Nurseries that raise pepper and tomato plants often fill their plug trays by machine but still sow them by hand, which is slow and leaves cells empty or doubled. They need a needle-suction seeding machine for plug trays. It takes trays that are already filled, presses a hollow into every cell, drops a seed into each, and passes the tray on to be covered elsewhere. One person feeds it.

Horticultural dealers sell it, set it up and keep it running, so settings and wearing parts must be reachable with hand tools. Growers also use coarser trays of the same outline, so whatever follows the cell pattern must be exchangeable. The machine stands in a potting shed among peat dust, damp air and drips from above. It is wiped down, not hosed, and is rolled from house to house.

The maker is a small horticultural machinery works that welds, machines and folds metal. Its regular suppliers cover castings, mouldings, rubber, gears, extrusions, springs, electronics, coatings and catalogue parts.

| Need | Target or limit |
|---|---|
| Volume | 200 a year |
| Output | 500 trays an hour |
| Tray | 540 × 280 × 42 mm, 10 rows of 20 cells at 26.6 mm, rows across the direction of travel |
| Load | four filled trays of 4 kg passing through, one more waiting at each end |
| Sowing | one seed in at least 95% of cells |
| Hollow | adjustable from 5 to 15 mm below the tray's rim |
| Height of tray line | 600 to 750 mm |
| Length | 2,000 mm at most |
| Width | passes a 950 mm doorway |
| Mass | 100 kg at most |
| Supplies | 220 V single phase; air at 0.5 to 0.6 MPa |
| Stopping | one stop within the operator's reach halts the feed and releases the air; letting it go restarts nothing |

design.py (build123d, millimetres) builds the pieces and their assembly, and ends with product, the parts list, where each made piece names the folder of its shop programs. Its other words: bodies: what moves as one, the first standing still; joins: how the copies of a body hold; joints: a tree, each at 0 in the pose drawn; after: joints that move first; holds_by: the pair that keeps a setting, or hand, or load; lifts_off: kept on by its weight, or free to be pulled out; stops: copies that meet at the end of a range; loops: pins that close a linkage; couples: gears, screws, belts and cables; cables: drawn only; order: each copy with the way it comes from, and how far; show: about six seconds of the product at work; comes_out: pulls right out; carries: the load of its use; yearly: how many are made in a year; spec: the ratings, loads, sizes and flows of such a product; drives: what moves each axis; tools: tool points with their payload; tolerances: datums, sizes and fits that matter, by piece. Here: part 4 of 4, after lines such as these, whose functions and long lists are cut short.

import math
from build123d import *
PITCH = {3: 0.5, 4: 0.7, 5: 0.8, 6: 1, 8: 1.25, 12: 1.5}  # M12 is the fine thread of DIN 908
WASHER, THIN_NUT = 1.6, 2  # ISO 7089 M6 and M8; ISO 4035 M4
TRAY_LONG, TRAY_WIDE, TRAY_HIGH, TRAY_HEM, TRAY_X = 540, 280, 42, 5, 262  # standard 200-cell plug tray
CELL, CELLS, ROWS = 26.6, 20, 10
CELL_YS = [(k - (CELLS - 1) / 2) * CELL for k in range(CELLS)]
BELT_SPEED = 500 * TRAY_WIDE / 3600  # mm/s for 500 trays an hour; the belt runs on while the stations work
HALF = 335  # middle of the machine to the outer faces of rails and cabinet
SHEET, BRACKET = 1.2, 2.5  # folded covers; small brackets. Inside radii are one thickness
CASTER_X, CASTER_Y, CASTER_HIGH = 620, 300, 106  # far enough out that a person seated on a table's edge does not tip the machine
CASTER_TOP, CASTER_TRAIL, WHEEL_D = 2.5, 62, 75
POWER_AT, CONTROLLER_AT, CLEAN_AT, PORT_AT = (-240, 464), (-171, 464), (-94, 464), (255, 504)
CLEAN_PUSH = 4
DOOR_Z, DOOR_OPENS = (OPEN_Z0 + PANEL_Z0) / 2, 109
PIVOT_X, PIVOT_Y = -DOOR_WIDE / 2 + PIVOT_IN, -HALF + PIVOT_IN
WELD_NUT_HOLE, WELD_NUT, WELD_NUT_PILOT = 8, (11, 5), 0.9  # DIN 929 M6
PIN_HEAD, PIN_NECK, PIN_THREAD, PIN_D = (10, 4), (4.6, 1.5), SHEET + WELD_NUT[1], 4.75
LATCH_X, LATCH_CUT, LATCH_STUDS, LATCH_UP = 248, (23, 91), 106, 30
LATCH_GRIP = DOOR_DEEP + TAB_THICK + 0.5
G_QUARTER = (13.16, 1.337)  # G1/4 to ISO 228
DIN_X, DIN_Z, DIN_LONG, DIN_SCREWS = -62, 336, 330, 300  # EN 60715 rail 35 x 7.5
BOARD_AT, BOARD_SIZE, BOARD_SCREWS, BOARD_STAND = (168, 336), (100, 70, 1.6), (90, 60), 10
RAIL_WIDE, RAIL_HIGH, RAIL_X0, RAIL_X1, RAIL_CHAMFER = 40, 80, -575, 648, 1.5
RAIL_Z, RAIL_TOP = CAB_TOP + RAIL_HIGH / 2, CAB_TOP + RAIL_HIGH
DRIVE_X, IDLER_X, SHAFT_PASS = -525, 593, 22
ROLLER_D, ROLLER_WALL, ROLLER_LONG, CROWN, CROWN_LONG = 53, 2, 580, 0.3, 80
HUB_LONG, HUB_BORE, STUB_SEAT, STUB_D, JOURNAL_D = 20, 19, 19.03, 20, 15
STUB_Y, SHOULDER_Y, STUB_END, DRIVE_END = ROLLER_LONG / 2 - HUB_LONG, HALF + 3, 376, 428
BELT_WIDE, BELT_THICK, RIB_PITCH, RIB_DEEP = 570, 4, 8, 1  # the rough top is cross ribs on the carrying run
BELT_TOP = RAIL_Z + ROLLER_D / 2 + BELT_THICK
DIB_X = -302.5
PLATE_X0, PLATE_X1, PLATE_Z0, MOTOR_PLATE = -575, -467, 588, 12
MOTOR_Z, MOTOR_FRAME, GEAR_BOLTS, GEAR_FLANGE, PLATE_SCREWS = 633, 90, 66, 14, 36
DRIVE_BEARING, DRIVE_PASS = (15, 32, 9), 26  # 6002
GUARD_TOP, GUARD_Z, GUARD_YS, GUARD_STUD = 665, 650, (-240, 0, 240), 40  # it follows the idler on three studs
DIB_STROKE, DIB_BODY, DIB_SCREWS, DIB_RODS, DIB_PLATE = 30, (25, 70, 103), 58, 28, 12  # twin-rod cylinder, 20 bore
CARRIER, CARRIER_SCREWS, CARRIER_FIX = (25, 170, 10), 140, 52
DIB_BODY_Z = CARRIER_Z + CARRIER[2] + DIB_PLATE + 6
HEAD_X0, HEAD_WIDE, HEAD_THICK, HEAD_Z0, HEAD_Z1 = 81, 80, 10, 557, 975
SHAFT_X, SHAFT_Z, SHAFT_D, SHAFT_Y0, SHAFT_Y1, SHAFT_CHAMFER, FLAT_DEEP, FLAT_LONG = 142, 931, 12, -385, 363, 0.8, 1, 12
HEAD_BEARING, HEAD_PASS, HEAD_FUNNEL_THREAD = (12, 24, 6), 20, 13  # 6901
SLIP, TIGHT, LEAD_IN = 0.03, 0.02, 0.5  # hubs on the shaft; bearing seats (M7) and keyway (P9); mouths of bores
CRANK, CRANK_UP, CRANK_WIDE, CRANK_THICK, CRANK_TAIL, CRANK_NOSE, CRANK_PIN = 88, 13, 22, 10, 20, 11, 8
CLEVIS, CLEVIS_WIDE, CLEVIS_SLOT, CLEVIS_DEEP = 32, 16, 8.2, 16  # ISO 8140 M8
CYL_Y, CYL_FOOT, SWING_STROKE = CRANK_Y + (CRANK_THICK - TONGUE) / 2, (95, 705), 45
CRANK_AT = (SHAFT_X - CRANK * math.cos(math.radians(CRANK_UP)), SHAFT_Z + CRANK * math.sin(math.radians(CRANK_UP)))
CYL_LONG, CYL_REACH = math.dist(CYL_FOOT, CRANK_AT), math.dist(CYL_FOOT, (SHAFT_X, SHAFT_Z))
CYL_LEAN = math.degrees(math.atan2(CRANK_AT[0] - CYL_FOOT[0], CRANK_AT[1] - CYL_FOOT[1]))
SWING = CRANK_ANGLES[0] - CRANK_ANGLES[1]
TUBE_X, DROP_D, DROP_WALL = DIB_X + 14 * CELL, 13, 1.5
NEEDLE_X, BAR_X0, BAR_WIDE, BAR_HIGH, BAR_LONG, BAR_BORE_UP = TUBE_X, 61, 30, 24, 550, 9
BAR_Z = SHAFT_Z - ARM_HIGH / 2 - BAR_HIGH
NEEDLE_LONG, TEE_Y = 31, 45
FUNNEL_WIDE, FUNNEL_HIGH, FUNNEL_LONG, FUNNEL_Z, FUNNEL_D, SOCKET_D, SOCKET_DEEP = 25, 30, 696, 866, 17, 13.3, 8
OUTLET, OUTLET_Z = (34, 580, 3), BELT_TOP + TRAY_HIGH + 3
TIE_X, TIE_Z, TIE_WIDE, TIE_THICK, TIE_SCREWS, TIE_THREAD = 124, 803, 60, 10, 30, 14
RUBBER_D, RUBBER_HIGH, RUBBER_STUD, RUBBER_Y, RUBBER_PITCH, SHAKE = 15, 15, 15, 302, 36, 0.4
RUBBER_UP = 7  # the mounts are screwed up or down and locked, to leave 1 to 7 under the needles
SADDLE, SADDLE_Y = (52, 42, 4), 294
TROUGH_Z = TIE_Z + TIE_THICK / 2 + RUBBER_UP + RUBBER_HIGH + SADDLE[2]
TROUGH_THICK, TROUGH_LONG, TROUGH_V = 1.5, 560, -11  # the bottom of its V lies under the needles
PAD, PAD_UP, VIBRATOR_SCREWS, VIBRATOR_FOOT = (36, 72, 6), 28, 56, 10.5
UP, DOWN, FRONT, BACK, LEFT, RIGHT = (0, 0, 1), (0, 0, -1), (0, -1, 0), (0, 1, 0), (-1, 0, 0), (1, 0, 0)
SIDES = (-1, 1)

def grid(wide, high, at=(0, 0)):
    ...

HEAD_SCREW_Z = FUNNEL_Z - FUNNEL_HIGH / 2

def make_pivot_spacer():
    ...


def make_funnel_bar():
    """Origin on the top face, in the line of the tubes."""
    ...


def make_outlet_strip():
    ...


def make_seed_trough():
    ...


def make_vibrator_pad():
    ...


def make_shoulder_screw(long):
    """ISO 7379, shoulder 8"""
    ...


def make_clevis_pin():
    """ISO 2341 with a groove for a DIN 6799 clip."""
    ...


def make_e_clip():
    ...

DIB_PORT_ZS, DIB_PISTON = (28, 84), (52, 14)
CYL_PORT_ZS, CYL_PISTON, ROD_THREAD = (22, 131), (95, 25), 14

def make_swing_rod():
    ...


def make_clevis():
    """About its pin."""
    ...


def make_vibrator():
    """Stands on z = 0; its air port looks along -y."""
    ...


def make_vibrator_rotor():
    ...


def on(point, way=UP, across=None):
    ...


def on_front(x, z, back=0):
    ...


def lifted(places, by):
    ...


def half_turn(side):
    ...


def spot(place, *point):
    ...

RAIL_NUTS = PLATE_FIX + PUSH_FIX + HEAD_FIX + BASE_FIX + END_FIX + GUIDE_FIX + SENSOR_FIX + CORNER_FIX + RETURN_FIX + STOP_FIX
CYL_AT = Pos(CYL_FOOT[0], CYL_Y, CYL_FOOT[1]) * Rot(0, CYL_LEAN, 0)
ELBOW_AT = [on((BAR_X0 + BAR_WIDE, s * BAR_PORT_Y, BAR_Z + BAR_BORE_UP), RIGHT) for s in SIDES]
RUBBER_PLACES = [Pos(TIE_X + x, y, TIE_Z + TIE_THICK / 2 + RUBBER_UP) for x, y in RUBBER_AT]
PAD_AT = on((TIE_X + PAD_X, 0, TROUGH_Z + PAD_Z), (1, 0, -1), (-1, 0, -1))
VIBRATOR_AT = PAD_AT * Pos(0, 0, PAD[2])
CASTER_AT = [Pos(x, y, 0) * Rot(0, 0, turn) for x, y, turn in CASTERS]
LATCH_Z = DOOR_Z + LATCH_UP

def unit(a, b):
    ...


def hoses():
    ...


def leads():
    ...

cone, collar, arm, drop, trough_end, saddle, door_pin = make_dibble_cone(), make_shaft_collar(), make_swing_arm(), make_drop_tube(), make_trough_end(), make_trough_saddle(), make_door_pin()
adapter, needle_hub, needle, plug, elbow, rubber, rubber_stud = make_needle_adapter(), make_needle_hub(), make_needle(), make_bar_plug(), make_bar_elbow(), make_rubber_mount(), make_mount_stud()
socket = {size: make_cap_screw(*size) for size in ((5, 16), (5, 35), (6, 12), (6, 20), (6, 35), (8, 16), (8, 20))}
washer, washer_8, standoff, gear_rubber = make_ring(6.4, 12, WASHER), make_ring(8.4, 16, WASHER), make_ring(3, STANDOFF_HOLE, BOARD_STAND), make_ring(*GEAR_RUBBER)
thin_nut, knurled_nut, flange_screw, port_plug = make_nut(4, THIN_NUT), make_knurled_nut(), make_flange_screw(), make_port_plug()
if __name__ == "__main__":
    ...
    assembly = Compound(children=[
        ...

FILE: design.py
        CYL_AT * make_swing_rod(),  # Swing rod-1
        CYL_AT * Pos(0, 0, CYL_LONG) * make_clevis(),  # Rod clevis-1
        on((CRANK_AT[0], CYL_Y - CLEVIS_WIDE / 2, CRANK_AT[1]), FRONT) * make_clevis_pin(),  # Clevis pin-1

        on((CRANK_AT[0], CYL_Y + CLEVIS_WIDE / 2 + 0.2, CRANK_AT[1]), BACK) * make_e_clip(),  # Clevis clip-1
        on_front(*CYL_FOOT, -HEAD_THICK) * make_pivot_spacer(),  # Pivot spacer-1
        on_front(*CYL_FOOT, WASHER - HEAD_THICK - 30) * washer_8,  # Pivot washer-1
        on_front(*CYL_FOOT, -HEAD_THICK) * make_shoulder_screw(30),  # Pivot screw-1
        Pos(TUBE_X, 0, FUNNEL_Z) * make_funnel_bar(),  # Funnel bar-1
        *[on((HEAD_X0 - FUNNEL_WIDE, s * (HALF + HEAD_THICK / 2), HEAD_SCREW_Z), LEFT) * socket[5, 35] for s in SIDES],  # Funnel screw
        *[Pos(TUBE_X, y, OUTLET_Z) * drop for y in CELL_YS],  # Drop tube
        Pos(TUBE_X, 0, OUTLET_Z) * make_outlet_strip(),  # Outlet strip-1
        *[place * rubber for place in RUBBER_PLACES],  # Rubber mount
        *[place * rubber_stud for place in RUBBER_PLACES],  # Mount stud
        *[place * thin_nut for place in lifted(RUBBER_PLACES, -RUBBER_UP)],  # Mount lock nut
        *[place * knurled_nut for place in lifted(RUBBER_PLACES, RUBBER_HIGH + SADDLE[2])],  # Mount nut
        Pos(TIE_X, 0, TROUGH_Z) * make_seed_trough(),  # Seed trough-1
        *[on((TIE_X, y, TROUGH_Z), FRONT) * trough_end for y in (-TROUGH_LONG / 2, TROUGH_LONG / 2 + TROUGH_THICK)],  # Trough end
        *[Pos(TIE_X, s * SADDLE_Y, TROUGH_Z - SADDLE[2]) * half_turn(s) * saddle for s in SIDES],  # Trough saddle
        PAD_AT * make_vibrator_pad(),  # Vibrator pad-1
        VIBRATOR_AT * make_vibrator(),  # Vibrator-1
        VIBRATOR_AT * make_vibrator_rotor(),  # Vibrator rotor-1
        *[VIBRATOR_AT * Pos(0, s * VIBRATOR_SCREWS / 2, VIBRATOR_FOOT) * socket[5, 16] for s in SIDES],  # Vibrator screw
    ])


# ================================================================ product
def copies(name, first, last=None):
    """Name-1 to Name-first, or Name-first to Name-last."""
    return [f"{name}-{k}" for k in (range(first, last + 1) if last else range(1, first + 1))]


def ones(*names):
    return [f"{name}-1" for name in names]


def made(material, finish, *names):
    return {name: {"folder": name.lower().replace(" ", "_").replace("-", "_"), "material": material, "finish": finish} for name in names}


def standard(size, *names):
    return {name: {"bought": size, "finish": "stainless steel"} for name in names}


def bought(what, finish, grams, *threads, material=None):
    return {"bought": what, "finish": finish, "grams": grams, **({"threads": list(threads)} if threads else {}), **({"material": material} if material else {})}


def male(d, a, b, pitch=None):
    point = lambda p: [0, 0, p] if isinstance(p, (int, float)) else list(p)
    return {"male": True, "d": d, "pitch": pitch or PITCH[d], "from": point(a), "to": point(b)}


def female(*thread):
    return {**male(*thread), "male": False}


def put(names, way=UP, travel=40):
    return {"put": [names] if isinstance(names, str) else names, "from": list(way), "travel": travel}


def from_behind(names, *moves):
    """Taken in through the cabinet's open back."""
    return {"put": [names] if isinstance(names, str) else names, "path": [*map(list, moves), [0, 750, 0]]}


def group(name, first, *steps):
    return {"group": name, "steps": [{"put": [first] if isinstance(first, str) else first}, *steps]}


def both_sides(name, count, travel=40):
    return [put(copies(name, 1, count), FRONT, travel), put(copies(name, count + 1, 2 * count), BACK, travel)]


def held(datums, at, size):
    """A seat or journal that is held closer than the rest of its piece."""
    return {"general": "ISO 2768-mK", "datums": datums, "features": [{"at": at, "size": size, "ra": 0.8}]}


def welds(*pairs):
    return [[a, b, "weld"] for a, b in pairs]


STAINLESS, ALUMINIUM, BLACK, ZINC = "stainless steel", "aluminium", "black plastic", "zinc steel"
GEARMOTOR = "gearmotor 90 mm frame, 220 V 120 W 1350 rpm speed-control motor with tachogenerator, right-angle hollow-shaft gearbox 50:1"
CASTER, FLANGE_UNIT = "swivel caster 75 with levelling foot, 80 kg", "two-bolt flange bearing unit 202, sealed, 15 bore"
REGULATOR, GAUGE = "filter-regulator AFR2000 with gauge and bracket", "pressure gauge 40, back entry"
CONTROLLER, LATCH = "digital speed controller 220 V 120 W with run input", "flush quarter-turn cabinet latch with key lock"
DIB_CYLINDER, SWING_CYLINDER = "twin-rod air cylinder, 20 bore x 30 stroke, with bumpers and reed switch", "round air cylinder, 20 bore x 45 stroke, rear eye, with bumpers and reed switch"
VIBRATOR, RUBBER, NEEDLE = "pneumatic turbine vibrator GT-4", "rubber mount 15 x 15, studs M4 x 15", "blunt needle 21G, 0.5 bore, Luer hub"
STOP_STATION = "control station IP65 with emergency stop mushroom switch, latching, two NC contacts, and a reset button, 24 V 2 A"
PUSH_VALVE = "push-button 2/2 air valve, normally closed, spring return, panel mount"
SLOT_NUT = lambda d, series=40, lip=2.5, deep=9: bought(f"T-slot nut M{d}, slot 8, {series} series", ZINC, series / 2 - 9, female(d, -lip, -deep), material="steel")
STAR_KNOB = lambda stud: bought(f"star knob 36 with steel stud M6x{stud}", BLACK, 22, male(6, 0, -stud))

# Set with medium thread lock: door pins, cone studs, the set screws of arms and collars, the pivot, gearbox, cam, retaining and vibrator screws, and the rod in its clevis
PIECES = {
    **made("stainless steel 304", STAINLESS, "Cabinet leg", "Side tube", "Frame tube", "Door sill", "Deck sheet", "Cabinet lid", "Rail lug", "Plate bracket", "Left sheet", "Right sheet", "Back sheet", "Control panel", "Frame tab", "Drip strip", "Base tube", "Tube end", "Caster plate", "Stop bracket", "Door", "Door pin",
           "Slider bed", "Roller tube", "Roller hub", "Drive stub", "Stub shaft", "Take-up bracket", "End plate", "Table", "Guide bracket", "Sensor bracket", "Height rule", "Cone strip",
           "Swing shaft", "Seed trough", "Trough end", "Trough saddle", "Vibrator pad"),
    **made("aluminium 6063-T6", ALUMINIUM, "Side rail", "Front post", "Rear post", "Dibbler beam", "Dibble bar", "Vacuum bar"),
    **made("aluminium 6061-T6", ALUMINIUM, "Cross member", "Motor plate", "Tray guide", "Dibble carrier", "Front head plate", "Rear head plate", "Tie bar", "Shaft collar", "Swing arm", "Crank", "Pivot spacer", "Funnel bar"),
    **made("aluminium 5052-H32", ALUMINIUM, "Outlet strip", "Infeed return plate", "Discharge return plate"),
    **made("galvanised steel DX51D", ZINC, "Mounting plate"),
    **made("steel DC01", "#c8231e paint", "Hose hanger"),
    **made("acetal (POM)", "#efeedd plastic", "Dibble cone"), **made("acetal (POM)", BLACK, "Nip guard"),
    **made("acrylic", "#b9bebe plastic", "Drop tube"),
    **made("FR4", "green plastic", "Valve driver board"),
    **standard("ISO4762 M5x16", "Vibrator screw"), **standard("ISO4762 M5x35", "Funnel screw"), **standard("ISO4762 M6x12", "Upper table screw"), **standard("ISO4762 M6x20", "Dibble bar screw"),
    **standard("ISO4762 M6x35", "Cylinder screw"), **standard("ISO4762 M8x16", "Cross screw"), **standard("ISO4762 M8x20", "Table screw"),
    **standard("ISO7380 M3x6", "Board screw", "Rule screw", "Hanger screw"), **standard("ISO7380 M3x8", "Sensor screw"), **standard("ISO7380 M3x12", "Cap screw"),
    **standard("ISO7380 M4x6", "Cover screw", "DIN rail screw"), **standard("ISO7380 M4x10", "Device screw", "Guide screw"), **standard("ISO7380 M4x12", "Controller screw"), **standard(f"ROD M4x{GUARD_STUD}", "Guard stud"),
    **standard("ISO7380 M5x8", "Cam screw", "Mounting screw"), **standard("ISO7380 M5x10", "Regulator screw"), **standard("ISO7380 M5x12", "Bed screw", "Retaining screw"),
    **standard("ISO7380 M6x12", "Take-up fixing screw", "End plate screw", "Sensor bracket screw", "Corner screw", "Return plate screw", "Stop bracket screw"), **standard("ISO7380 M6x16", "Base screw", "Station screw"), **standard("ISO7380 M6x20", "Head screw"),
    **standard("ISO10642 M5x20", "Carrier screw", "Tie screw"), **standard("ISO10642 M6x20", "Motor plate screw"),
    **standard("ISO4017 M5x25", "Crank bolt"), **standard("ISO4017 M6x60", "Take-up screw"), **standard("ISO4017 M8x25", "Bearing bolt"),
    **standard("ISO4026 M4x16", "Cone stud"), **standard("ISO4026 M5x6", "Insert set screw", "Collar set screw"), **standard("ISO4026 M6x12", "Arm set screw"),
    **standard("ISO4032 M4", "Latch nut", "Controller nut"), **standard("ISO4032 M5", "Earth nut", "Regulator nut", "Crank lock nut"), **standard("ISO4032 M6", "Take-up nut", "Station nut"),
    **standard("ISO4035 M4", "Guard nut", "Mount lock nut"), **standard("DIN466 M4", "Mount nut"),
    **standard("CLINCH M4", "Clinch nut"), **standard("CLINCH M5", "Bracket nut"), **standard("CLINCH M6", "End plate nut"), "Cable gland": {"bought": "GLAND M16", "finish": BLACK},
    **standard("ISO4035 M10x1", "Gauge nut"), **standard("ISO4035 M12x1", "Valve nut"), **standard("ISO7089 M6", "Base washer", "Head washer", "Dibble bar washer", "Upper table washer"), **standard("ISO7089 M8", "Pivot washer", "Bearing washer", "Table washer"),
    **standard("STUD M5x16", "Earth stud"), **standard(f"STANDOFF M3x{BOARD_STAND}", "Board standoff"),
    **standard("DIN6799 6", "Clevis clip"), **standard("BEARING 6002", "Drive bearing inner ring", "Drive bearing outer ring"), **standard("BEARING 6901", "Shaft bearing inner ring", "Shaft bearing outer ring"),
    "Rail nut": SLOT_NUT(6), "Post nut": SLOT_NUT(6), "Beam nut": SLOT_NUT(6), "Bearing nut": SLOT_NUT(8), "Dibble bar nut": SLOT_NUT(6, 30, 2.2, 7),
    "Guide knob": STAR_KNOB(12), "Bar knob": STAR_KNOB(30), "Beam knob": STAR_KNOB(50),
    "Caster top": bought(CASTER, ZINC, 260), "Caster fork": bought(CASTER, ZINC, 200), "Caster wheel": bought(CASTER, "#a8323a plastic", 130),
    "Caster bolt": bought("flanged button screw ISO 7380-2 M6x8, A2", STAINLESS, 3.5, male(6, 0, -8), material="stainless steel 304"),
    "Door nut": bought("hexagon weld nut DIN 929 M6, A2", STAINLESS, 3, female(6, -WELD_NUT_PILOT, WELD_NUT[1]), material="stainless steel 304"),
    "Door shim": bought("shim DIN 988 5 x 10 x 0.5, A2", STAINLESS, 0.2, material="stainless steel 304"),
    "Drive spacer": bought("spacer ring 15 x 20 x 3", "steel", 3, material="steel"),
    "Gearbox rubber": bought("rubber washer 8 x 13 x 3.5, EPDM", "black rubber", 0.4, material="rubber EPDM"),
    "Gearbox screw": bought("shoulder screw ISO 7379 8x20, M6", "steel", 14, male(6, 0, -9.5), material="steel"),
    "Port plug": bought("screw plug M5 with sealing washer", "chrome", 2, male(5, 0, -4), material="brass"),
    "Cable tie": bought("cable tie 3.6", "white plastic", 0.3, material="PA6"),
    "Crank bush": bought("wrapped plain bush ISO 3547 8 x 10 x 8, PTFE-lined", "tin", 2, material="steel"),
    "Retaining washer": bought("large washer 5.3 x 20 x 1.5, A2", STAINLESS, 3.5, material="stainless steel 304"),
    "Door bush": bought("flanged plain bush 5 x 7 x 6, oiled sintered bronze", "bronze", 1.3, material="sintered bronze"),
    "Latch body": bought(LATCH, "chrome", 130, *[male(4, (0, s * LATCH_STUDS / 2, 0), (0, s * LATCH_STUDS / 2, -9)) for s in SIDES]),
    "Latch spindle": bought(LATCH, "chrome", 25, female(5, -LATCH_GRIP - 2.8, -LATCH_GRIP + 7.2)),
    "Latch cam": bought("flat cam 38 for quarter-turn latches, 8 square", ZINC, 18),
    "Power switch": bought("latching push-button switch 22 mm, 250 V 6 A", "#1f9a52 plastic", 45, male(22, 0, -16, 1)),
    "Stop station": bought(STOP_STATION, "#f0c419 paint", 240), "Emergency stop button": bought(STOP_STATION, "red plastic", 40), "Reset button": bought(STOP_STATION, "blue plastic", 20),
    "Button nut": bought("lock nut M22x1", BLACK, 3, female(22, 0, 6, 1)),
    "Speed controller": bought(CONTROLLER, "#1d2a4d plastic", 260), "Controller keys": bought(CONTROLLER, "#d9d6c4 plastic", 15),
    "Cleaning valve": bought(PUSH_VALVE, "chrome", 64, male(12, -SHEET, 14, 1)), "Cleaning stem": bought(PUSH_VALVE, "chrome", 6, male(6, 22, 31)),
    "Cleaning knob": bought("mushroom knob 26, M6", BLACK, 6, female(6, 22, 33), material="bakelite"),
    "Throttle": bought("needle throttle valve with gauge port, panel mount, 6 mm push-in", "chrome", 60, male(12, -SHEET, 9, 1)),
    "Gauge case": bought(GAUGE, "chrome", 55, male(10, 0, -20, 1)), "Gauge dial": bought(GAUGE, "white plastic", 3), "Gauge pointer": bought(GAUGE, BLACK, 0.1),
    "Hose port": bought("feed-through bush M40x1.5", BLACK, 20, male(40, 0, -12, 1.5)), "Port nut": bought("lock nut M40x1.5", BLACK, 6, female(40, 0, 6, 1.5)),
    "Gland nut": bought("lock nut M16x1.5", BLACK, 1.5, female(16, 0, 5, 1.5)),
    "Air grommet": bought("rubber grommet 16", "black rubber", 1, material="rubber"), "Lead grommet": bought("rubber grommet 30", "black rubber", 3, material="rubber"),
    "Regulator body": bought(REGULATOR, "#d6d6d2 paint", 150, female(G_QUARTER[0], (-21, 0, 0), (-10, 0, 0), G_QUARTER[1])), "Regulator gauge": bought(REGULATOR, "#1565b5 plastic", 20),
    "Regulator dial": bought(REGULATOR, "white plastic", 3), "Regulator bowl": bought(REGULATOR, "#d9c6c2 plastic", 40),
    "Regulator head": bought(REGULATOR, BLACK, 90),
    "Slide valve": bought("hand slide valve 3/2, G1/4, with a plug nipple for the air supply", "#1aa0c8 paint", 80, male(G_QUARTER[0], 0, -9, G_QUARTER[1])),
    "Air coupler": bought("self-sealing quick coupler on the end of the 8 mm coiled hose", "chrome", 70),
    "Mains inlet": bought("mains inlet, round three-pole locking plug M22, IP67, with terminal boot, 250 V 16 A", BLACK, 25, male(22, 0, -14, 1)),
    "Earth lug": bought("ring terminal M5 for earth wires", "tin", 2),
    "Toothed washer": bought("toothed lock washer DIN 6798 A 5.3", STAINLESS, 0.25, material="stainless steel 304"),
    "DIN rail": bought(f"DIN rail 35 x 7.5, {DIN_LONG} long", ZINC, 112),
    "Circuit breaker": bought("two-pole circuit breaker C6 with 30 mA residual-current trip (RCBO), 250 V, IP20, DIN rail clip", "white plastic", 210),
    "Terminal block": bought("terminal blocks L, N and PE, 2.5 mm2, IP20, DIN rail clip", "grey plastic", 80),
    "Power supply": bought("power supply 220 V to 24 V 2.5 A, IP20, DIN rail clip", "#3c5a8c plastic", 330),
    "Safety relay": bought("safety relay 24 V 2 W with monitored manual reset, three contacts 250 V 6 A, IP20, DIN rail clip", "#f0c419 plastic", 230),
    "PLC": bought("PLC 24 V 5 W, 8 inputs and 6 outputs, DIN rail clip", "#c9c9c4 plastic", 300),
    "Dump valve": bought("soft-start and dump solenoid valve 3/2 with pressure switch and two outlets, normally closed, 24 V 3 W", "#8f9498 paint", 280),
    "Valve manifold": bought("manifold of four solenoid valves 5/2, 24 V 3 W each, with silencer", "#8f9498 paint", 720),
    "Blanking plug": bought("blanking plug for 6 mm push-in fittings", BLACK, 1, material="acetal (POM)"),
    "Vacuum ejector": bought("vacuum ejector, 1.0 nozzle, with silencer", ALUMINIUM, 90),
    "Vacuum filter": bought("vacuum filter with four ports", "#d6d6d2 plastic", 70),
    "Drive key": bought("parallel key DIN 6885 A 5x5x30", "steel", 6, material="steel"),
    "Belt": bought("rough-top PVC conveyor belt 570 x 4, 2398 long, spiral-laced", "#133a4c plastic", 4600, material="rubber"),
    "Flange bearing housing": bought(FLANGE_UNIT, "#1f3a30 paint", 260),
    "Flange bearing insert": bought(FLANGE_UNIT, "steel", 90, female(5, (0, JOURNAL_D / 2, 30.5), (0, 12.5, 30.5))),
    "Gearbox": bought(GEARMOTOR, "#a9a8a2 paint", 2000, *[female(3, (s * 24, 0, MOTOR_FRAME), (s * 24, 0, MOTOR_FRAME - 8)) for s in SIDES]),
    "Gearbox output": bought(GEARMOTOR, "steel", 300), "Belt motor": bought(GEARMOTOR, "#c4c4be paint", 3100), "Fan cover": bought(GEARMOTOR, "#a9a8a2 paint", 250),
    "Output cap": bought("safety cap of the hollow shaft", BLACK, 15),
    "Tray sensor": bought("slim photoelectric sensor 24 V 0.5 W, side view", "#8d8a82 plastic", 15),
    "Plug tray": {**bought("plug tray 540 x 280, 200 cells", "#161616 plastic", 160, material="PS"), "prop": True},
    "Post cap": bought("profile end cap 40 x 60", "#2c2a2a plastic", 10, material="PP"),
    "Corner bracket": bought("die-cast corner bracket 30 x 30", ALUMINIUM, 22, material="aluminium A380"),
    "Dibbler cylinder": bought(DIB_CYLINDER, "#d4d4d4 paint", 340, *[female(5, (0, s * DIB_BODY[1] / 2, z), (0, s * (DIB_BODY[1] / 2 - 6), z)) for s in SIDES for z in DIB_PORT_ZS]),
    "Dibbler rods": bought(DIB_CYLINDER, "blackened steel", 170, *[female(5, (0, s * CARRIER_FIX / 2, -DIB_PLATE - 6), (0, s * CARRIER_FIX / 2, -6)) for s in SIDES]),
    "Dibbler switch": bought(DIB_CYLINDER, "#3a3226 plastic", 5),
    "Flow control": bought("elbow flow control M5, 6 mm push-in", "white plastic", 12, male(5, 0, -4)),
    "Swing cylinder": bought(SWING_CYLINDER, STAINLESS, 150, *[female(5, (13.5, 0, z), (7.5, 0, z)) for z in CYL_PORT_ZS]),
    "Swing rod": bought(SWING_CYLINDER, "chrome", 75, male(8, CYL_LONG - CLEVIS, CYL_LONG - CLEVIS + ROD_THREAD)), "Reed switch": bought(SWING_CYLINDER, "#3a3226 plastic", 10),
    "Rod clevis": bought("rod clevis ISO 8140 M8, 8 pin", "#6b5a4e paint", 38, female(8, -CLEVIS, -CLEVIS_DEEP), material="steel"),
    "Clevis pin": bought("clevis pin 8 x 19, grooved", "steel", 10, material="steel"),
    "Pivot screw": bought("shoulder screw ISO 7379 8x30, M6", "steel", 18, male(6, 0, -9.5), material="steel"),
    "Vacuum tee": bought("push-in tee 8 to 6 with rod clip", "#d6d6d2 plastic", 12, material="acetal (POM)"),
    "Bar plug": bought("screw plug DIN 908 M12x1.5 with sealing ring", STAINLESS, 13, male(12, 0, -10.5)),
    "Bar elbow": bought("push-in elbow M5 with seal, 6 mm", "white plastic", 6, male(5, 0, -4)),
    "Needle adapter": bought("Luer adapter M5 with seal", "chrome", 2, male(5, 0, 4), material="brass"),
    "Needle hub": bought(NEEDLE, "#3b2a8f plastic", 0.3, material="PP"), "Needle": bought(NEEDLE, STAINLESS, 0.04),
    "Rubber mount": bought(RUBBER, "black rubber", 5, male(4, 0, -RUBBER_STUD), material="rubber"), "Mount stud": bought(RUBBER, ZINC, 2, male(4, RUBBER_HIGH, RUBBER_HIGH + RUBBER_STUD)),
    "Vibrator": bought(VIBRATOR, "#c9a23a paint", 110), "Vibrator rotor": bought(VIBRATOR, ALUMINIUM, 40),
}
PIECES["Door pin"]["threads"] = [male(6, -PIN_NECK[1], -PIN_THREAD + 0.6)]

# What is set by hand is drawn clamped, as part of the frame: each guide by two knobs, 28 in and 12 out; the beam by two knobs, 20 down and 55 up;
# the head by eight screws, 10 down and 26 up; the idler by its take-up screws and their sliding brackets, 8 in and 14 out, and the nip guard after it by its nuts;
# the trough by its mounts and their lock nuts, 5 down and 1.3 up; the casters' feet, screwed up
BODIES = {
    "frame": ["Cabinet leg-1"],
    "drive roller": ["Roller tube-1", *copies("Roller hub", 2), *ones("Drive stub", "Stub shaft", "Drive key", "Gearbox output", "Retaining washer", "Retaining screw", "Drive bearing inner ring", "Drive spacer", "Flange bearing insert", "Insert set screw")],
    "idler roller": ["Roller tube-2", *copies("Roller hub", 3, 4), *copies("Stub shaft", 2, 3), *copies("Flange bearing insert", 2, 3), *copies("Insert set screw", 2, 3)],
    "tray": ["Plug tray-1"],
    "dibbler": [*ones("Dibbler rods", "Dibble carrier", "Dibble bar", "Cone strip"), *copies("Carrier screw", 2), *copies("Dibble bar nut", 2), *copies("Dibble bar washer", 2), *copies("Dibble bar screw", 2), *copies("Cone stud", CELLS), *copies("Dibble cone", CELLS)],
    "needle bar": [*ones("Swing shaft", "Vacuum bar", "Vacuum tee", "Crank", "Crank bush", "Crank bolt", "Crank lock nut"),
                   *[c for name in ("Shaft bearing inner ring", "Shaft collar", "Collar set screw", "Swing arm", "Arm set screw", "Bar plug", "Bar elbow", "Bar knob") for c in copies(name, 2)],
                   *[c for name in ("Needle adapter", "Needle hub", "Needle") for c in copies(name, CELLS)]],
    "swing barrel": [*ones("Swing cylinder", "Reed switch"), *copies("Flow control", 3, 4)],
    "swing rod": ones("Swing rod", "Rod clevis", "Clevis pin", "Clevis clip"),
    "trough": [*ones("Seed trough", "Vibrator pad", "Vibrator"), *copies("Trough end", 2), *copies("Trough saddle", 2), *copies("Vibrator screw", 2), *copies("Mount stud", 4), *copies("Mount nut", 4)],
    "vibrator rotor": ["Vibrator rotor-1"],
    "door": [*ones("Door", "Latch body"), *copies("Door nut", 2), *copies("Door pin", 2), *copies("Latch nut", 2), "Earth stud-3", "Earth lug-3", "Toothed washer-3", "Earth nut-3"],
    "latch": ones("Latch spindle", "Latch cam", "Cam screw"),
    "cleaning button": ones("Cleaning stem", "Cleaning knob"),
    **{f"{part} {k}": [f"Caster {part}-{k}"] for k in range(1, 5) for part in ("fork", "wheel")},
}
DOOR_STOP = "Frame tab-7"

JOINS = [  # all welds are TIG, pickled and passivated; the sheets are stitched, the lid from below; the drip strips are then sealed along the top, so that no water runs behind them; the rollers are welded in a fixture and straightened to 0.1 run-out
    *welds(*[(f"Side tube-{k}", f"Cabinet leg-{n}") for k, legs in ((1, (1, 2)), (2, (1, 2)), (3, (3, 4)), (4, (3, 4))) for n in legs]),
    *welds(*[(tube, f"Cabinet leg-{n}") for tube, legs in (("Frame tube-1", (1, 3)), ("Door sill-1", (1, 3)), ("Frame tube-2", (2, 4)), ("Frame tube-3", (2, 4))) for n in legs]),
    *welds(*[("Deck sheet-1", tube) for tube in ("Side tube-1", "Side tube-3", "Door sill-1", "Frame tube-3")], *[("Cabinet lid-1", tube) for tube in copies("Frame tube", 2)]),
    *welds(*zip(copies("Rail lug", 4), copies("Cabinet leg", 4)), *[(f"Plate bracket-{k // 2 + 1}", f"Side tube-{k + 1}") for k in range(4)]),
    *welds(*[(sheet, f"Cabinet leg-{n}") for sheet, legs in (("Left sheet-1", (1, 2)), ("Right sheet-1", (3, 4)), ("Control panel-1", (1, 3))) for n in legs]),
    *welds(*[(tab, f"Cabinet leg-{n}") for tab, n in zip(copies("Frame tab", 7), (2, 2, 2, 4, 4, 4, 3))], *[(nut, "Door-1") for nut in copies("Door nut", 2)]),
    *welds(*[(f"Base tube-{k}", f"Cabinet leg-{n}") for k, n in enumerate((1, 3, 2, 4), 1)], *[(f"{name}-{k}", f"Base tube-{k}") for name in ("Tube end", "Caster plate") for k in range(1, 5)]),
    *welds(*zip(copies("Drip strip", 2), copies("Frame tube", 2))),
    *welds(*zip(copies("Roller hub", 4), ["Drive stub-1", *copies("Stub shaft", 3)]), *[(f"Roller hub-{k + 1}", f"Roller tube-{k // 2 + 1}") for k in range(4)]),
    *welds(*[("Seed trough-1", c) for c in (*copies("Trough end", 2), "Vibrator pad-1")], *zip(copies("Trough end", 2), copies("Trough saddle", 2))),
    *[[c, "Left sheet-1", "press"] for c in copies("Earth stud", 2)], ["Earth stud-3", "Door-1", "press"],  # self-clinching, of the grade for stainless sheet, as are the next two
    *[[c, f"Plate bracket-{k // 2 + 1}", "press"] for k, c in enumerate(copies("Bracket nut", 4))], *[[c, plate, "press"] for c, plate in zip(copies("End plate nut", 4), copies("End plate", 4))],
    *[[c, "Mounting plate-1", "press"] for c in (*copies("Board standoff", 4), *copies("Clinch nut", 10))],
    ["Door bush-1", "Door sill-1", "glue"], ["Door bush-2", "Control panel-1", "glue"],  # retaining compound; the door shuts them in besides
    ["Post cap-1", "Front post-1", "press"], ["Post cap-2", "Rear post-1", "press"],
    ["Blanking plug-1", "Valve manifold-1", "press"],  # gripped by the push-in fitting's collet
    ["Drive key-1", "Drive stub-1", "press"], ["Crank bush-1", "Crank-1", "press"], ["Drive bearing outer ring-1", "Motor plate-1", "press"],
    *[[c, "DIN rail-1", "clamp"] for c in ones("Circuit breaker", "Terminal block", "Power supply", "Safety relay", "PLC")], ["Vacuum tee-1", "Swing shaft-1", "clamp"],
    ["Shaft bearing outer ring-1", "Front head plate-1", "press"], ["Shaft bearing outer ring-2", "Rear head plate-1", "press"],
    *[[c, "Swing shaft-1", "press"] for c in copies("Shaft bearing inner ring", 2)],  # a push fit on the ground shaft, located by the collars
    *[[hub, adapter, "press"] for hub, adapter in zip(copies("Needle hub", CELLS), copies("Needle adapter", CELLS))],  # Luer tapers
    *[[tube, holder, "glue"] for tube in copies("Drop tube", CELLS) for holder in ("Funnel bar-1", "Outlet strip-1")],  # epoxy
]

ALONG_CYLINDER = [math.sin(math.radians(CYL_LEAN)), 0, math.cos(math.radians(CYL_LEAN))]
ALONG_CRANK = [math.cos(math.radians(CRANK_UP)), 0, -math.sin(math.radians(CRANK_UP))]
OFF_CYLINDER, OFF_PAD = [ALONG_CYLINDER[2], 0, -ALONG_CYLINDER[0]], unit((0, 0, 0), (1, 0, -1))

ORDER = [
    # cabinet
    {"put": ["Cabinet leg-1"]}, put(["Door sill-1", "Frame tube-1"], RIGHT), put("Cabinet leg-3", RIGHT), put(copies("Side tube", 4), BACK), put(["Cabinet leg-2", "Cabinet leg-4"], BACK), put(copies("Frame tube", 2, 3), BACK),
    *[group(f"bracket {k}", f"Plate bracket-{k}", put(copies("Bracket nut", 2 * k - 1, 2 * k), FRONT)) for k in (1, 2)], put("@bracket 1", LEFT, 130), put("@bracket 2", RIGHT, 130),
    put("Deck sheet-1", DOWN, 80), put("Cabinet lid-1"), put(copies("Rail lug", 4)),
    group("left side", "Left sheet-1", put(copies("Earth stud", 2), LEFT)), put("@left side", LEFT), put("Right sheet-1", RIGHT), put(copies("Frame tab", 6), BACK), put(["Control panel-1", DOOR_STOP], FRONT), put("Drip strip-1", FRONT), put("Drip strip-2", BACK),
    *[put([f"{name}-{k}", f"{name}-{k + 2}"], way) for name in ("Base tube", "Tube end") for k, way in ((1, LEFT), (2, RIGHT))], put(copies("Caster plate", 4), DOWN),
    *[put([f"Caster {part}-{k}" for part in ("top", "fork", "wheel")], DOWN) for k in range(1, 5)],
    *[{"put": copies("Caster bolt", 16)[k::4], "path": [[0, 0, -8.5], [x, y, 0]]} for k, (x, y) in enumerate(grid(160, 100))],  # each fork is swivelled aside for the key
    # controls
    put(ones("Power switch", "Hose port"), FRONT, 60), put(ones("Speed controller", "Controller keys"), FRONT, 120), put(copies("Controller screw", 2), FRONT),
    *[put([f"Gauge {part}-{k}" for part in ("case", "dial", "pointer")], FRONT) for k in range(1, 4)],
    put([*ones("Button nut", "Cleaning valve", "Cleaning stem"), *copies("Controller nut", 2), *copies("Gauge nut", 3), *copies("Throttle", 3)], BACK, 720), from_behind("Port nut-1", (0, 60, 0), (-60, 0, 0)),
    put(copies("Valve nut", 4), FRONT), put("Cleaning knob-1", FRONT),
    put("Mains inlet-1", LEFT, 60), from_behind("Button nut-2", (130, 0, 0)), put([*copies("Air grommet", 2), *ones("Lead grommet", "Cable gland")], LEFT),
    from_behind("Gland nut-1", (130, 0, 0)), *[from_behind(f"{name}-{k}", (130, 0, 0)) for k in (1, 2) for name in ("Earth lug", "Toothed washer", "Earth nut")],
    put(ones("Regulator body", "Regulator gauge", "Regulator dial", "Regulator bowl", "Regulator head"), LEFT), from_behind(copies("Regulator screw", 2), (130, 0, 0)),
    {"put": copies("Regulator nut", 2), "path": [[-12, 0, 0], [0, 0, 50]]}, put("Slide valve-1", LEFT),
    # conveyor
    *[group(f"roller end {k}", f"Roller hub-{k}", put(stub, way)) for k, stub, way in zip(range(1, 5), ["Drive stub-1", *copies("Stub shaft", 3)], (FRONT, BACK) * 2)],
    *[group(name, f"Roller tube-{k}", put(f"@roller end {2 * k - 1}", FRONT), put(f"@roller end {2 * k}", BACK)) for k, name in ((1, "drive roller"), (2, "idler roller"))],
    group("conveyor", "Side rail-1", put(copies("Cross member", 4), BACK), put(copies("Cross screw", 4), FRONT, 60), put("Slider bed-1"), put(copies("Bed screw", 3), LEFT), put(copies("Bed screw", 4, 6), RIGHT),
          put("@drive roller", BACK, 150), put("@idler roller", BACK, 100), put("Belt-1", BACK, 680), put("Side rail-2", BACK, 100), put(copies("Cross screw", 5, 8), BACK, 60),
          put([*copies("Rail nut", len(RAIL_NUTS)), *copies("Bearing nut", 6)], RIGHT, 1240)),
    put("@conveyor"), put(copies("Base washer", 4), DOWN), put(copies("Base screw", 4), DOWN),
    put(ones("Infeed return plate", "Discharge return plate"), DOWN), put(copies("Return plate screw", 8), DOWN),
    *[put([f"Flange bearing housing-{k}", f"Flange bearing insert-{k}"], way, 50) for k, way in ((1, BACK), (2, FRONT), (3, BACK))],
    *[step for name in ("Bearing washer", "Bearing bolt") for step in (put(copies(name, 3, 4), FRONT), put([*copies(name, 2), *copies(name, 5, 6)], BACK))], put(copies("Insert set screw", 3), UP, 60),
    *both_sides("Take-up bracket", 1), *both_sides("Take-up fixing screw", 2), put(copies("Take-up nut", 2), LEFT), put(copies("Take-up nut", 3, 4)), put(copies("Take-up screw", 2), LEFT, 70),
    put("Motor plate-1", FRONT, 100), put(copies("Motor plate screw", 4), FRONT), put(ones("Drive bearing inner ring", "Drive bearing outer ring"), FRONT, 100),
    put(["Drive spacer-1", *copies("Gearbox rubber", 4)], FRONT, 100), put("Drive key-1"),
    put(ones("Gearbox", "Gearbox output", "Belt motor", "Fan cover"), FRONT, 100), put(copies("Gearbox rubber", 5, 8), FRONT, 110), put(copies("Gearbox screw", 4), FRONT, 110), put("Retaining washer-1", FRONT), put("Retaining screw-1", FRONT),
    put("Output cap-1", FRONT), put(copies("Cap screw", 2), FRONT),
    *[step for k, out, inward in ((1, LEFT, RIGHT), (2, LEFT, RIGHT), (3, RIGHT, LEFT), (4, RIGHT, LEFT))
      for step in (group(f"end {k}", f"End plate-{k}", put(f"End plate nut-{k}", inward)), put(f"@end {k}", out, 60))],
    put(copies("End plate screw", 4)), put("Table-1", LEFT), group("guard", "Nip guard-1", put(copies("Guard stud", 3), RIGHT), put(copies("Guard nut", 3), RIGHT)),
    group("discharge table", "Table-2", put("@guard", LEFT), put(copies("Guard nut", 4, 6), RIGHT, 20)), put("@discharge table", RIGHT),
    *[{"put": copies(name, k, k + 1), "path": [[s * 22, 0, 0], [0, 0, -100]]} for name in ("Upper table washer", "Upper table screw", "Table washer", "Table screw") for k, s in ((1, -1), (3, 1))],
    put(copies("Sensor bracket", 2)), put(copies("Sensor bracket screw", 2)), put(copies("Tray sensor", 2)), put(copies("Sensor screw", 4)),
    *[group(f"guide {k}", f"Tray guide-{k}", put(copies("Guide bracket", 2 * k - 1, 2 * k), way), put(copies("Guide screw", 4 * k - 3, 4 * k), way)) for k, way in ((1, FRONT), (2, BACK))],
    put("@guide 1"), put("@guide 2"), put(copies("Guide knob", 4)),
    # dibbler
    put(ones("Front post", "Rear post")), put(copies("Post nut", 6), UP, 270), put(copies("Corner bracket", 4), UP, 270), put(copies("Corner screw", 4)),
    put(["Corner screw-5", "Corner screw-7"], LEFT), put(["Corner screw-6", "Corner screw-8"], RIGHT), put(copies("Post cap", 2)),
    put("Stop bracket-1"), put(copies("Stop bracket screw", 2)),
    put(ones("Stop station", "Emergency stop button", "Reset button"), FRONT), put(copies("Station screw", 2), FRONT), put(copies("Station nut", 2), BACK),
    put(ones("Height rule", "Hose hanger"), FRONT), put([*copies("Rule screw", 2), *copies("Hanger screw", 2)], FRONT),
    group("studded strip", "Cone strip-1", put(copies("Cone stud", CELLS))),
    group("dibble bar", "Dibble bar-1", put("@studded strip", FRONT, 550), put(copies("Dibble bar nut", 2), FRONT, 550), put(copies("Dibble cone", CELLS), DOWN)),
    group("dibbler", "Dibbler beam-1", put(copies("Beam nut", 2), FRONT, 380), put(ones("Dibbler cylinder", "Dibbler rods", "Dibbler switch"), LEFT), put(copies("Cylinder screw", 2), LEFT), put(copies("Port plug", 2), FRONT), put(copies("Flow control", 2), BACK),
          put("Dibble carrier-1", DOWN), put(copies("Carrier screw", 2), DOWN), put("@dibble bar", DOWN), put(copies("Dibble bar washer", 2), UP, 130), put(copies("Dibble bar screw", 2), UP, 130)),
    put("@dibbler", UP, 240), put(copies("Beam knob", 2), LEFT, 60),
    # seeding head
    group("trough", "Seed trough-1", put("Trough end-1", FRONT), put("Trough end-2", BACK), put(copies("Trough saddle", 2), DOWN), put("Vibrator pad-1", OFF_PAD), put(ones("Vibrator", "Vibrator rotor"), OFF_PAD), put(copies("Vibrator screw", 2), OFF_PAD)),
    group("tube kit", "Funnel bar-1", put(copies("Drop tube", CELLS), DOWN), put("Outlet strip-1", DOWN)),
    group("needle kit", "Vacuum bar-1", *both_sides("Bar plug", 1), put(copies("Bar elbow", 2), RIGHT), put(copies("Needle adapter", CELLS), DOWN), *[put([f"Needle hub-{k}", f"Needle-{k}"], DOWN) for k in range(1, CELLS + 1)]),
    group("shaft", "Swing shaft-1", put("Vacuum tee-1", BACK, 340), *both_sides("Swing arm", 1, 170), put(copies("Arm set screw", 2), RIGHT)),
    group("cylinder", ones("Swing cylinder", "Swing rod", "Reed switch"), put("Rod clevis-1", ALONG_CYLINDER), put(copies("Flow control", 3, 4), OFF_CYLINDER)),
    put("Rear head plate-1", BACK), put(copies("Head washer", 5, 8), BACK), put(copies("Head screw", 5, 8), BACK), put("Tie bar-1", UP, 180), put(copies("Tie screw", 3, 4), BACK),
    *[step for k in range(1, 5) for step in (group(f"mount {k}", [f"Rubber mount-{k}", f"Mount stud-{k}"], put(f"Mount lock nut-{k}", DOWN)), put(f"@mount {k}", UP, 170))],
    put("@shaft", FRONT), put("Front head plate-1", FRONT, 60), put(copies("Head washer", 4), FRONT), put([*copies("Head screw", 4), *copies("Tie screw", 2)], FRONT),
    *[put([f"Shaft bearing inner ring-{k}", f"Shaft bearing outer ring-{k}"], way, 50) for k, way in ((1, FRONT), (2, BACK))], *both_sides("Shaft collar", 1, 50), put(copies("Collar set screw", 2), RIGHT),
    put("@needle kit", LEFT, 80), put(copies("Bar knob", 2)), {"put": ["@tube kit"], "path": [[-60, 0, 0], [0, 0, 280]]}, put(copies("Funnel screw", 2), LEFT),
    group("crank", "Crank-1", put("Crank bush-1", FRONT)), put("@crank", FRONT), put("Crank lock nut-1", ALONG_CRANK), put("Crank bolt-1", ALONG_CRANK),
    put("Pivot spacer-1", FRONT), {"put": ["@cylinder"], "path": [[-40, 0, 0], [0, -60, 0]]}, put("Pivot washer-1", FRONT), put("Pivot screw-1", FRONT, 50), put("Clevis pin-1", FRONT), put("Clevis clip-1", LEFT, 20),
    {"put": ["@trough"], "path": [[0, 0, 18], [150, 0, 0]]}, {"put": copies("Mount nut", 4), "path": [[0, 0, 14], [150, 0, 0]]},  # it lifts out the same way, to be tipped
    # door, mounting plate, back sheet, coiled hose and tray
    put("Door bush-1", UP, 10), put("Door bush-2", DOWN, 10), put("Door shim-1", UP, 10),
    group("door", "Door-1", put("Door nut-1", UP, 10), put("Door nut-2", DOWN, 10), put(ones("Latch body", "Latch spindle"), FRONT), put(copies("Latch nut", 2), BACK),
          put("Earth stud-3", LEFT), *[{"put": [name], "path": [[20, 0, 0], [0, 40, 0]]} for name in ("Earth lug-3", "Toothed washer-3", "Earth nut-3")]),
    put("@door", FRONT), *[from_behind(f"Door pin-{k}", (0, 0, up), (60, 0, 0)) for k, up in ((1, 16), (2, -16))], from_behind("Latch cam-1", (0, 40, 0), (-60, 0, 0)), from_behind("Cam screw-1", (0, 40, 0), (-60, 0, 0)),
    group("back plate", "Mounting plate-1", put([*copies("Board standoff", 4), *copies("Clinch nut", 10)], BACK), put(ones("DIN rail", "Dump valve", "Valve manifold", "Vacuum ejector", "Vacuum filter", "Valve driver board"), FRONT),
          put([*copies("DIN rail screw", 2), *copies("Device screw", 8), *copies("Board screw", 4), "Blanking plug-1"], FRONT),
          put(ones("Circuit breaker", "Terminal block", "Power supply", "Safety relay", "PLC"), LEFT, 330)),
    put("@back plate", BACK, 520), put(copies("Mounting screw", 4), BACK, 400), {"put": ["Cable tie-1"], "in_place": "tied"},
    put("Back sheet-1", BACK), put(copies("Cover screw", 6), BACK), put("Air coupler-1", FRONT), put("Plug tray-1", RIGHT, 700),
]

MM_PER_DEGREE, TRAY_LAID = math.radians(ROLLER_D / 2 + BELT_THICK), DRIVE_X + 20


def fed(travel):
    """The belt carries the tray that far from where it is laid on."""
    return {"tray": TRAY_LAID - TRAY_X + travel, "belt": travel / MM_PER_DEGREE}


def worked(station, joint, *strokes):
    """Three rows run under a station. strokes: how many pitches a row still has to go, and where the joint then stands."""
    first = station - TRAY_LAID - (ROWS - 1) / 2 * CELL
    return [(first + (row - to_go) * CELL, {joint: value}) for row in range(3) for to_go, value in strokes]


MARKS = [(0, {}), *worked(DIB_X, "dibbler", (0.22, 0), (0, DIB_STROKE), (-0.22, 0)), *worked(TUBE_X, "swing", (0.8, 0), (0.5, SWING), (0.3, SWING), (0, 0)), (TRAY_X - TRAY_LAID, {})]
SHOW = [
    {"move": fed(0), "seconds": 0.6},
    *[{"move": {**fed(travel), **joints, "vibrator": 180 * k, "shake": SHAKE * (-1) ** k}, "seconds": round(min((travel - before) / BELT_SPEED, 0.7), 2), "steady": True}
      for k, ((before, _), (travel, joints)) in enumerate(zip(MARKS, MARKS[1:]), 1)],
]

product = {
    "name": "Needle-suction plug tray seeding machine",
    "yearly": 200,
    "pieces": PIECES,
    "bodies": BODIES,
    "joins": JOINS,
    "joints": [
        {"name": "belt", "type": "hinge", "on": "frame", "moves": "drive roller", "at": [DRIVE_X, 0, RAIL_Z], "axis": BACK},
        {"name": "idler", "type": "hinge", "on": "frame", "moves": "idler roller", "at": [IDLER_X, 0, RAIL_Z], "axis": BACK},
        {"name": "tray", "type": "slide", "on": "frame", "moves": "tray", "at": [TRAY_X, 0, BELT_TOP], "axis": RIGHT, "range": [DRIVE_X - TRAY_X, IDLER_X - TRAY_X], "comes_out": True, "lifts_off": True},
        {"name": "dibbler", "type": "slide", "on": "frame", "moves": "dibbler", "at": [DIB_X, 0, DIB_BODY_Z], "axis": DOWN, "range": [0, DIB_STROKE]},
        {"name": "swing", "type": "hinge", "on": "frame", "moves": "needle bar", "at": [SHAFT_X, 0, SHAFT_Z], "axis": FRONT, "range": [0, SWING]},
        {"name": "cylinder tilt", "type": "hinge", "on": "frame", "moves": "swing barrel", "at": [CYL_FOOT[0], CYL_Y, CYL_FOOT[1]], "axis": BACK},
        {"name": "cylinder stroke", "type": "slide", "on": "swing barrel", "moves": "swing rod", "at": spot(CYL_AT, 0, 0, 140), "axis": ALONG_CYLINDER, "range": [-SWING_STROKE, 0]},
        {"name": "shake", "type": "slide", "on": "frame", "moves": "trough", "at": [TIE_X, 0, TROUGH_Z], "axis": UP, "range": [-SHAKE, SHAKE]},
        {"name": "vibrator", "type": "hinge", "on": "trough", "moves": "vibrator rotor", "at": spot(VIBRATOR_AT, 0, 0, 21), "axis": unit((0, 0, 0), (1, 0, 1))},
        {"name": "door", "type": "hinge", "on": "frame", "moves": "door", "at": [PIVOT_X, PIVOT_Y, DOOR_Z], "axis": DOWN, "range": [0, DOOR_OPENS], "after": {"latch": 90}, "holds_by": ["Latch cam-1", DOOR_STOP]},
        {"name": "latch", "type": "hinge", "on": "door", "moves": "latch", "at": [LATCH_X, -HALF, LATCH_Z], "axis": BACK, "range": [0, 90], "holds_by": ["Latch spindle-1", "Latch body-1"]},
        {"name": "cleaning", "type": "slide", "on": "frame", "moves": "cleaning button", "at": [CLEAN_AT[0], -HALF, CLEAN_AT[1]], "axis": BACK, "range": [0, CLEAN_PUSH]},  # the valve's own spring returns it
        *[{"name": f"swivel {k}", "type": "hinge", "on": "frame", "moves": f"fork {k}", "at": spot(place, 0, 0, CASTER_HIGH - 10), "axis": UP} for k, place in enumerate(CASTER_AT, 1)],
        *[{"name": f"wheel {k}", "type": "hinge", "on": f"fork {k}", "moves": f"wheel {k}", "at": spot(place, CASTER_TRAIL, 0, WHEEL_D / 2), "axis": unit(spot(place, 0, 0, 0), spot(place, *BACK))} for k, place in enumerate(CASTER_AT, 1)],
    ],

    "loops": [{"between": ["swing rod", "needle bar"], "at": [CRANK_AT[0], CYL_Y, CRANK_AT[1]], "axis": BACK}],
    "stops": [
        {"joint": "dibbler", "at": 0, "between": ["Dibbler rods-1", "Dibbler cylinder-1"]}, {"joint": "dibbler", "at": DIB_STROKE, "between": ["Dibbler rods-1", "Dibbler cylinder-1"]},
        {"joint": "swing", "at": 0, "between": ["Swing rod-1", "Swing cylinder-1"]}, {"joint": "swing", "at": SWING, "between": ["Swing rod-1", "Swing cylinder-1"]},
        {"joint": "door", "at": 0, "between": ["Door-1", DOOR_STOP]}, {"joint": "door", "at": DOOR_OPENS, "between": ["Door-1", "Cabinet leg-1"]},
    ],
    "couples": [
        {"follows": "idler", "drive": "belt", "between": ["Roller tube-2", "Roller tube-1"], "belt": "Belt-1"},
    ],
    "drives": [  # estimates: 120 W through 50:1, and the cylinders' bores at 0.5 MPa, rated on the return stroke; none has a brake
        {"joint": "belt", "by": ["Gearbox-1", "Gearbox output-1"], "rated": 20, "peak": 30, "speed": 162},
        {"joint": "dibbler", "by": ["Dibbler cylinder-1", "Dibbler rods-1"], "rated": 235, "peak": 310, "speed": 200},
        {"joint": "swing", "by": ["Swing cylinder-1", "Swing rod-1"], "rated": 10, "peak": 13, "speed": 150},
        {"joint": "vibrator", "by": ["Vibrator-1", "Vibrator rotor-1"], "rated": 0.005, "peak": 0.01, "speed": 60000},
    ],
    "tools": [{"on": "Needle-10", "at": [NEEDLE_X, CELL_YS[9], BAR_Z - NEEDLE_LONG], "payload_kg": 0.001}],
    "carries": [{"on": ["Belt-1"], "newtons": 160}, {"on": ["Table-1"], "newtons": 40}, {"on": ["Table-2"], "newtons": 40}],
    # Rails and what they feed:
    #   220 V 1.2 A from the inlet, through the C6 breaker with its 30 mA trip and the power switch to the terminals. Cabinet and door each have an earth stud and wire.
    #     24 V supply (L, N, PE).   Safety relay, contact 1 -> speed controller (L; N and PE from the terminals) -> seven-core lead (windings, tachogenerator, PE) -> gland -> belt motor, 120 W.
    #   24 V 2.5 A from the supply: PLC 0.2 A; safety relay 0.1 A, with a six-core lead to the stop's two contacts and the reset button.
    #     Contact 2 -> valve driver board 0.5 A and dump valve 0.125 A. The stop or a power cut drops the relay: the belt stops and the air is let out.
    #     Releasing the stop starts nothing. The reset button closes the relay, the air then rises slowly, and the belt waits for the controller's run key.
    #     PLC inputs X0, X1: tray sensors, three-core leads; X2, X3: reed switches of swing cylinder and dibbler; X4: pressure switch; X5: the relay's contact 3.
    #     The sensors see every row, so the PLC measures the time from row to row and scales its delays by it, at any belt speed.
    #     PLC outputs Y0 to Y3: five-core lead to the board, which drives the coils for dibbler, swing, suck or blow, and vibrator.
    #     Y4: the controller's run input, which stops the belt when the air fails or a cylinder does not come home.
    #   Air, 0.5 MPa: slide valve, filter-regulator, dump valve, manifold. The three throttles set the ejector, the puff and the vibrator; the coiled hose, on the dump valve's second outlet, takes a blow gun.
    #     The cleaning valve, shut at rest, blows the needles through from behind.
    "cables": hoses() + leads(),
    "order": ORDER,
    "show": SHOW,
    "tolerances": {  # the retaining screw clamps the drive bearing's inner ring against the stub's shoulder
        **{name: held([(0, JOURNAL_D / 2 + 0.25, SHOULDER_Y - STUB_Y)], (JOURNAL_D / 2, 0, SHOULDER_Y - STUB_Y + 20), "h7") for name in ("Drive stub", "Stub shaft")},
        "Motor plate": held([(0, -PLATE_SCREWS, 0)], ((DRIVE_BEARING[1] - TIGHT) / 2, 0, MOTOR_PLATE - DRIVE_BEARING[2] / 2), "H7"),
        **{name: held([(TIE_X, RAIL_TOP + RAIL_HIGH, 0)], (SHAFT_X + (HEAD_BEARING[1] - TIGHT) / 2, SHAFT_Z, s * (HEAD_THICK - HEAD_BEARING[2] / 2)), "H7") for name, s in (("Front head plate", 1), ("Rear head plate", -1))},
        "Swing shaft": held([(0, SHAFT_Y1, 0)], (0, 0, SHAFT_D / 2), "h6"),
    },
    "spec": {
        "grams": 78000,
        "volts": 220, "watts": 160,
        "flows": [{"of": "air", "bar": 0.1, "in": spot(ELBOW_AT[0], 0, 15, 9), "out": [NEEDLE_X, CELL_YS[5], BAR_Z - NEEDLE_LONG + 1], "bore": 0.5}],  # suction and puff, from the bar's elbow to a needle's tip
        "work": [{"drive": "cylinder stroke", "by": "fluid", "out": "swing", "travel": round(SWING, 1), "newtons": 1500, "rated": 130}],
    },
}
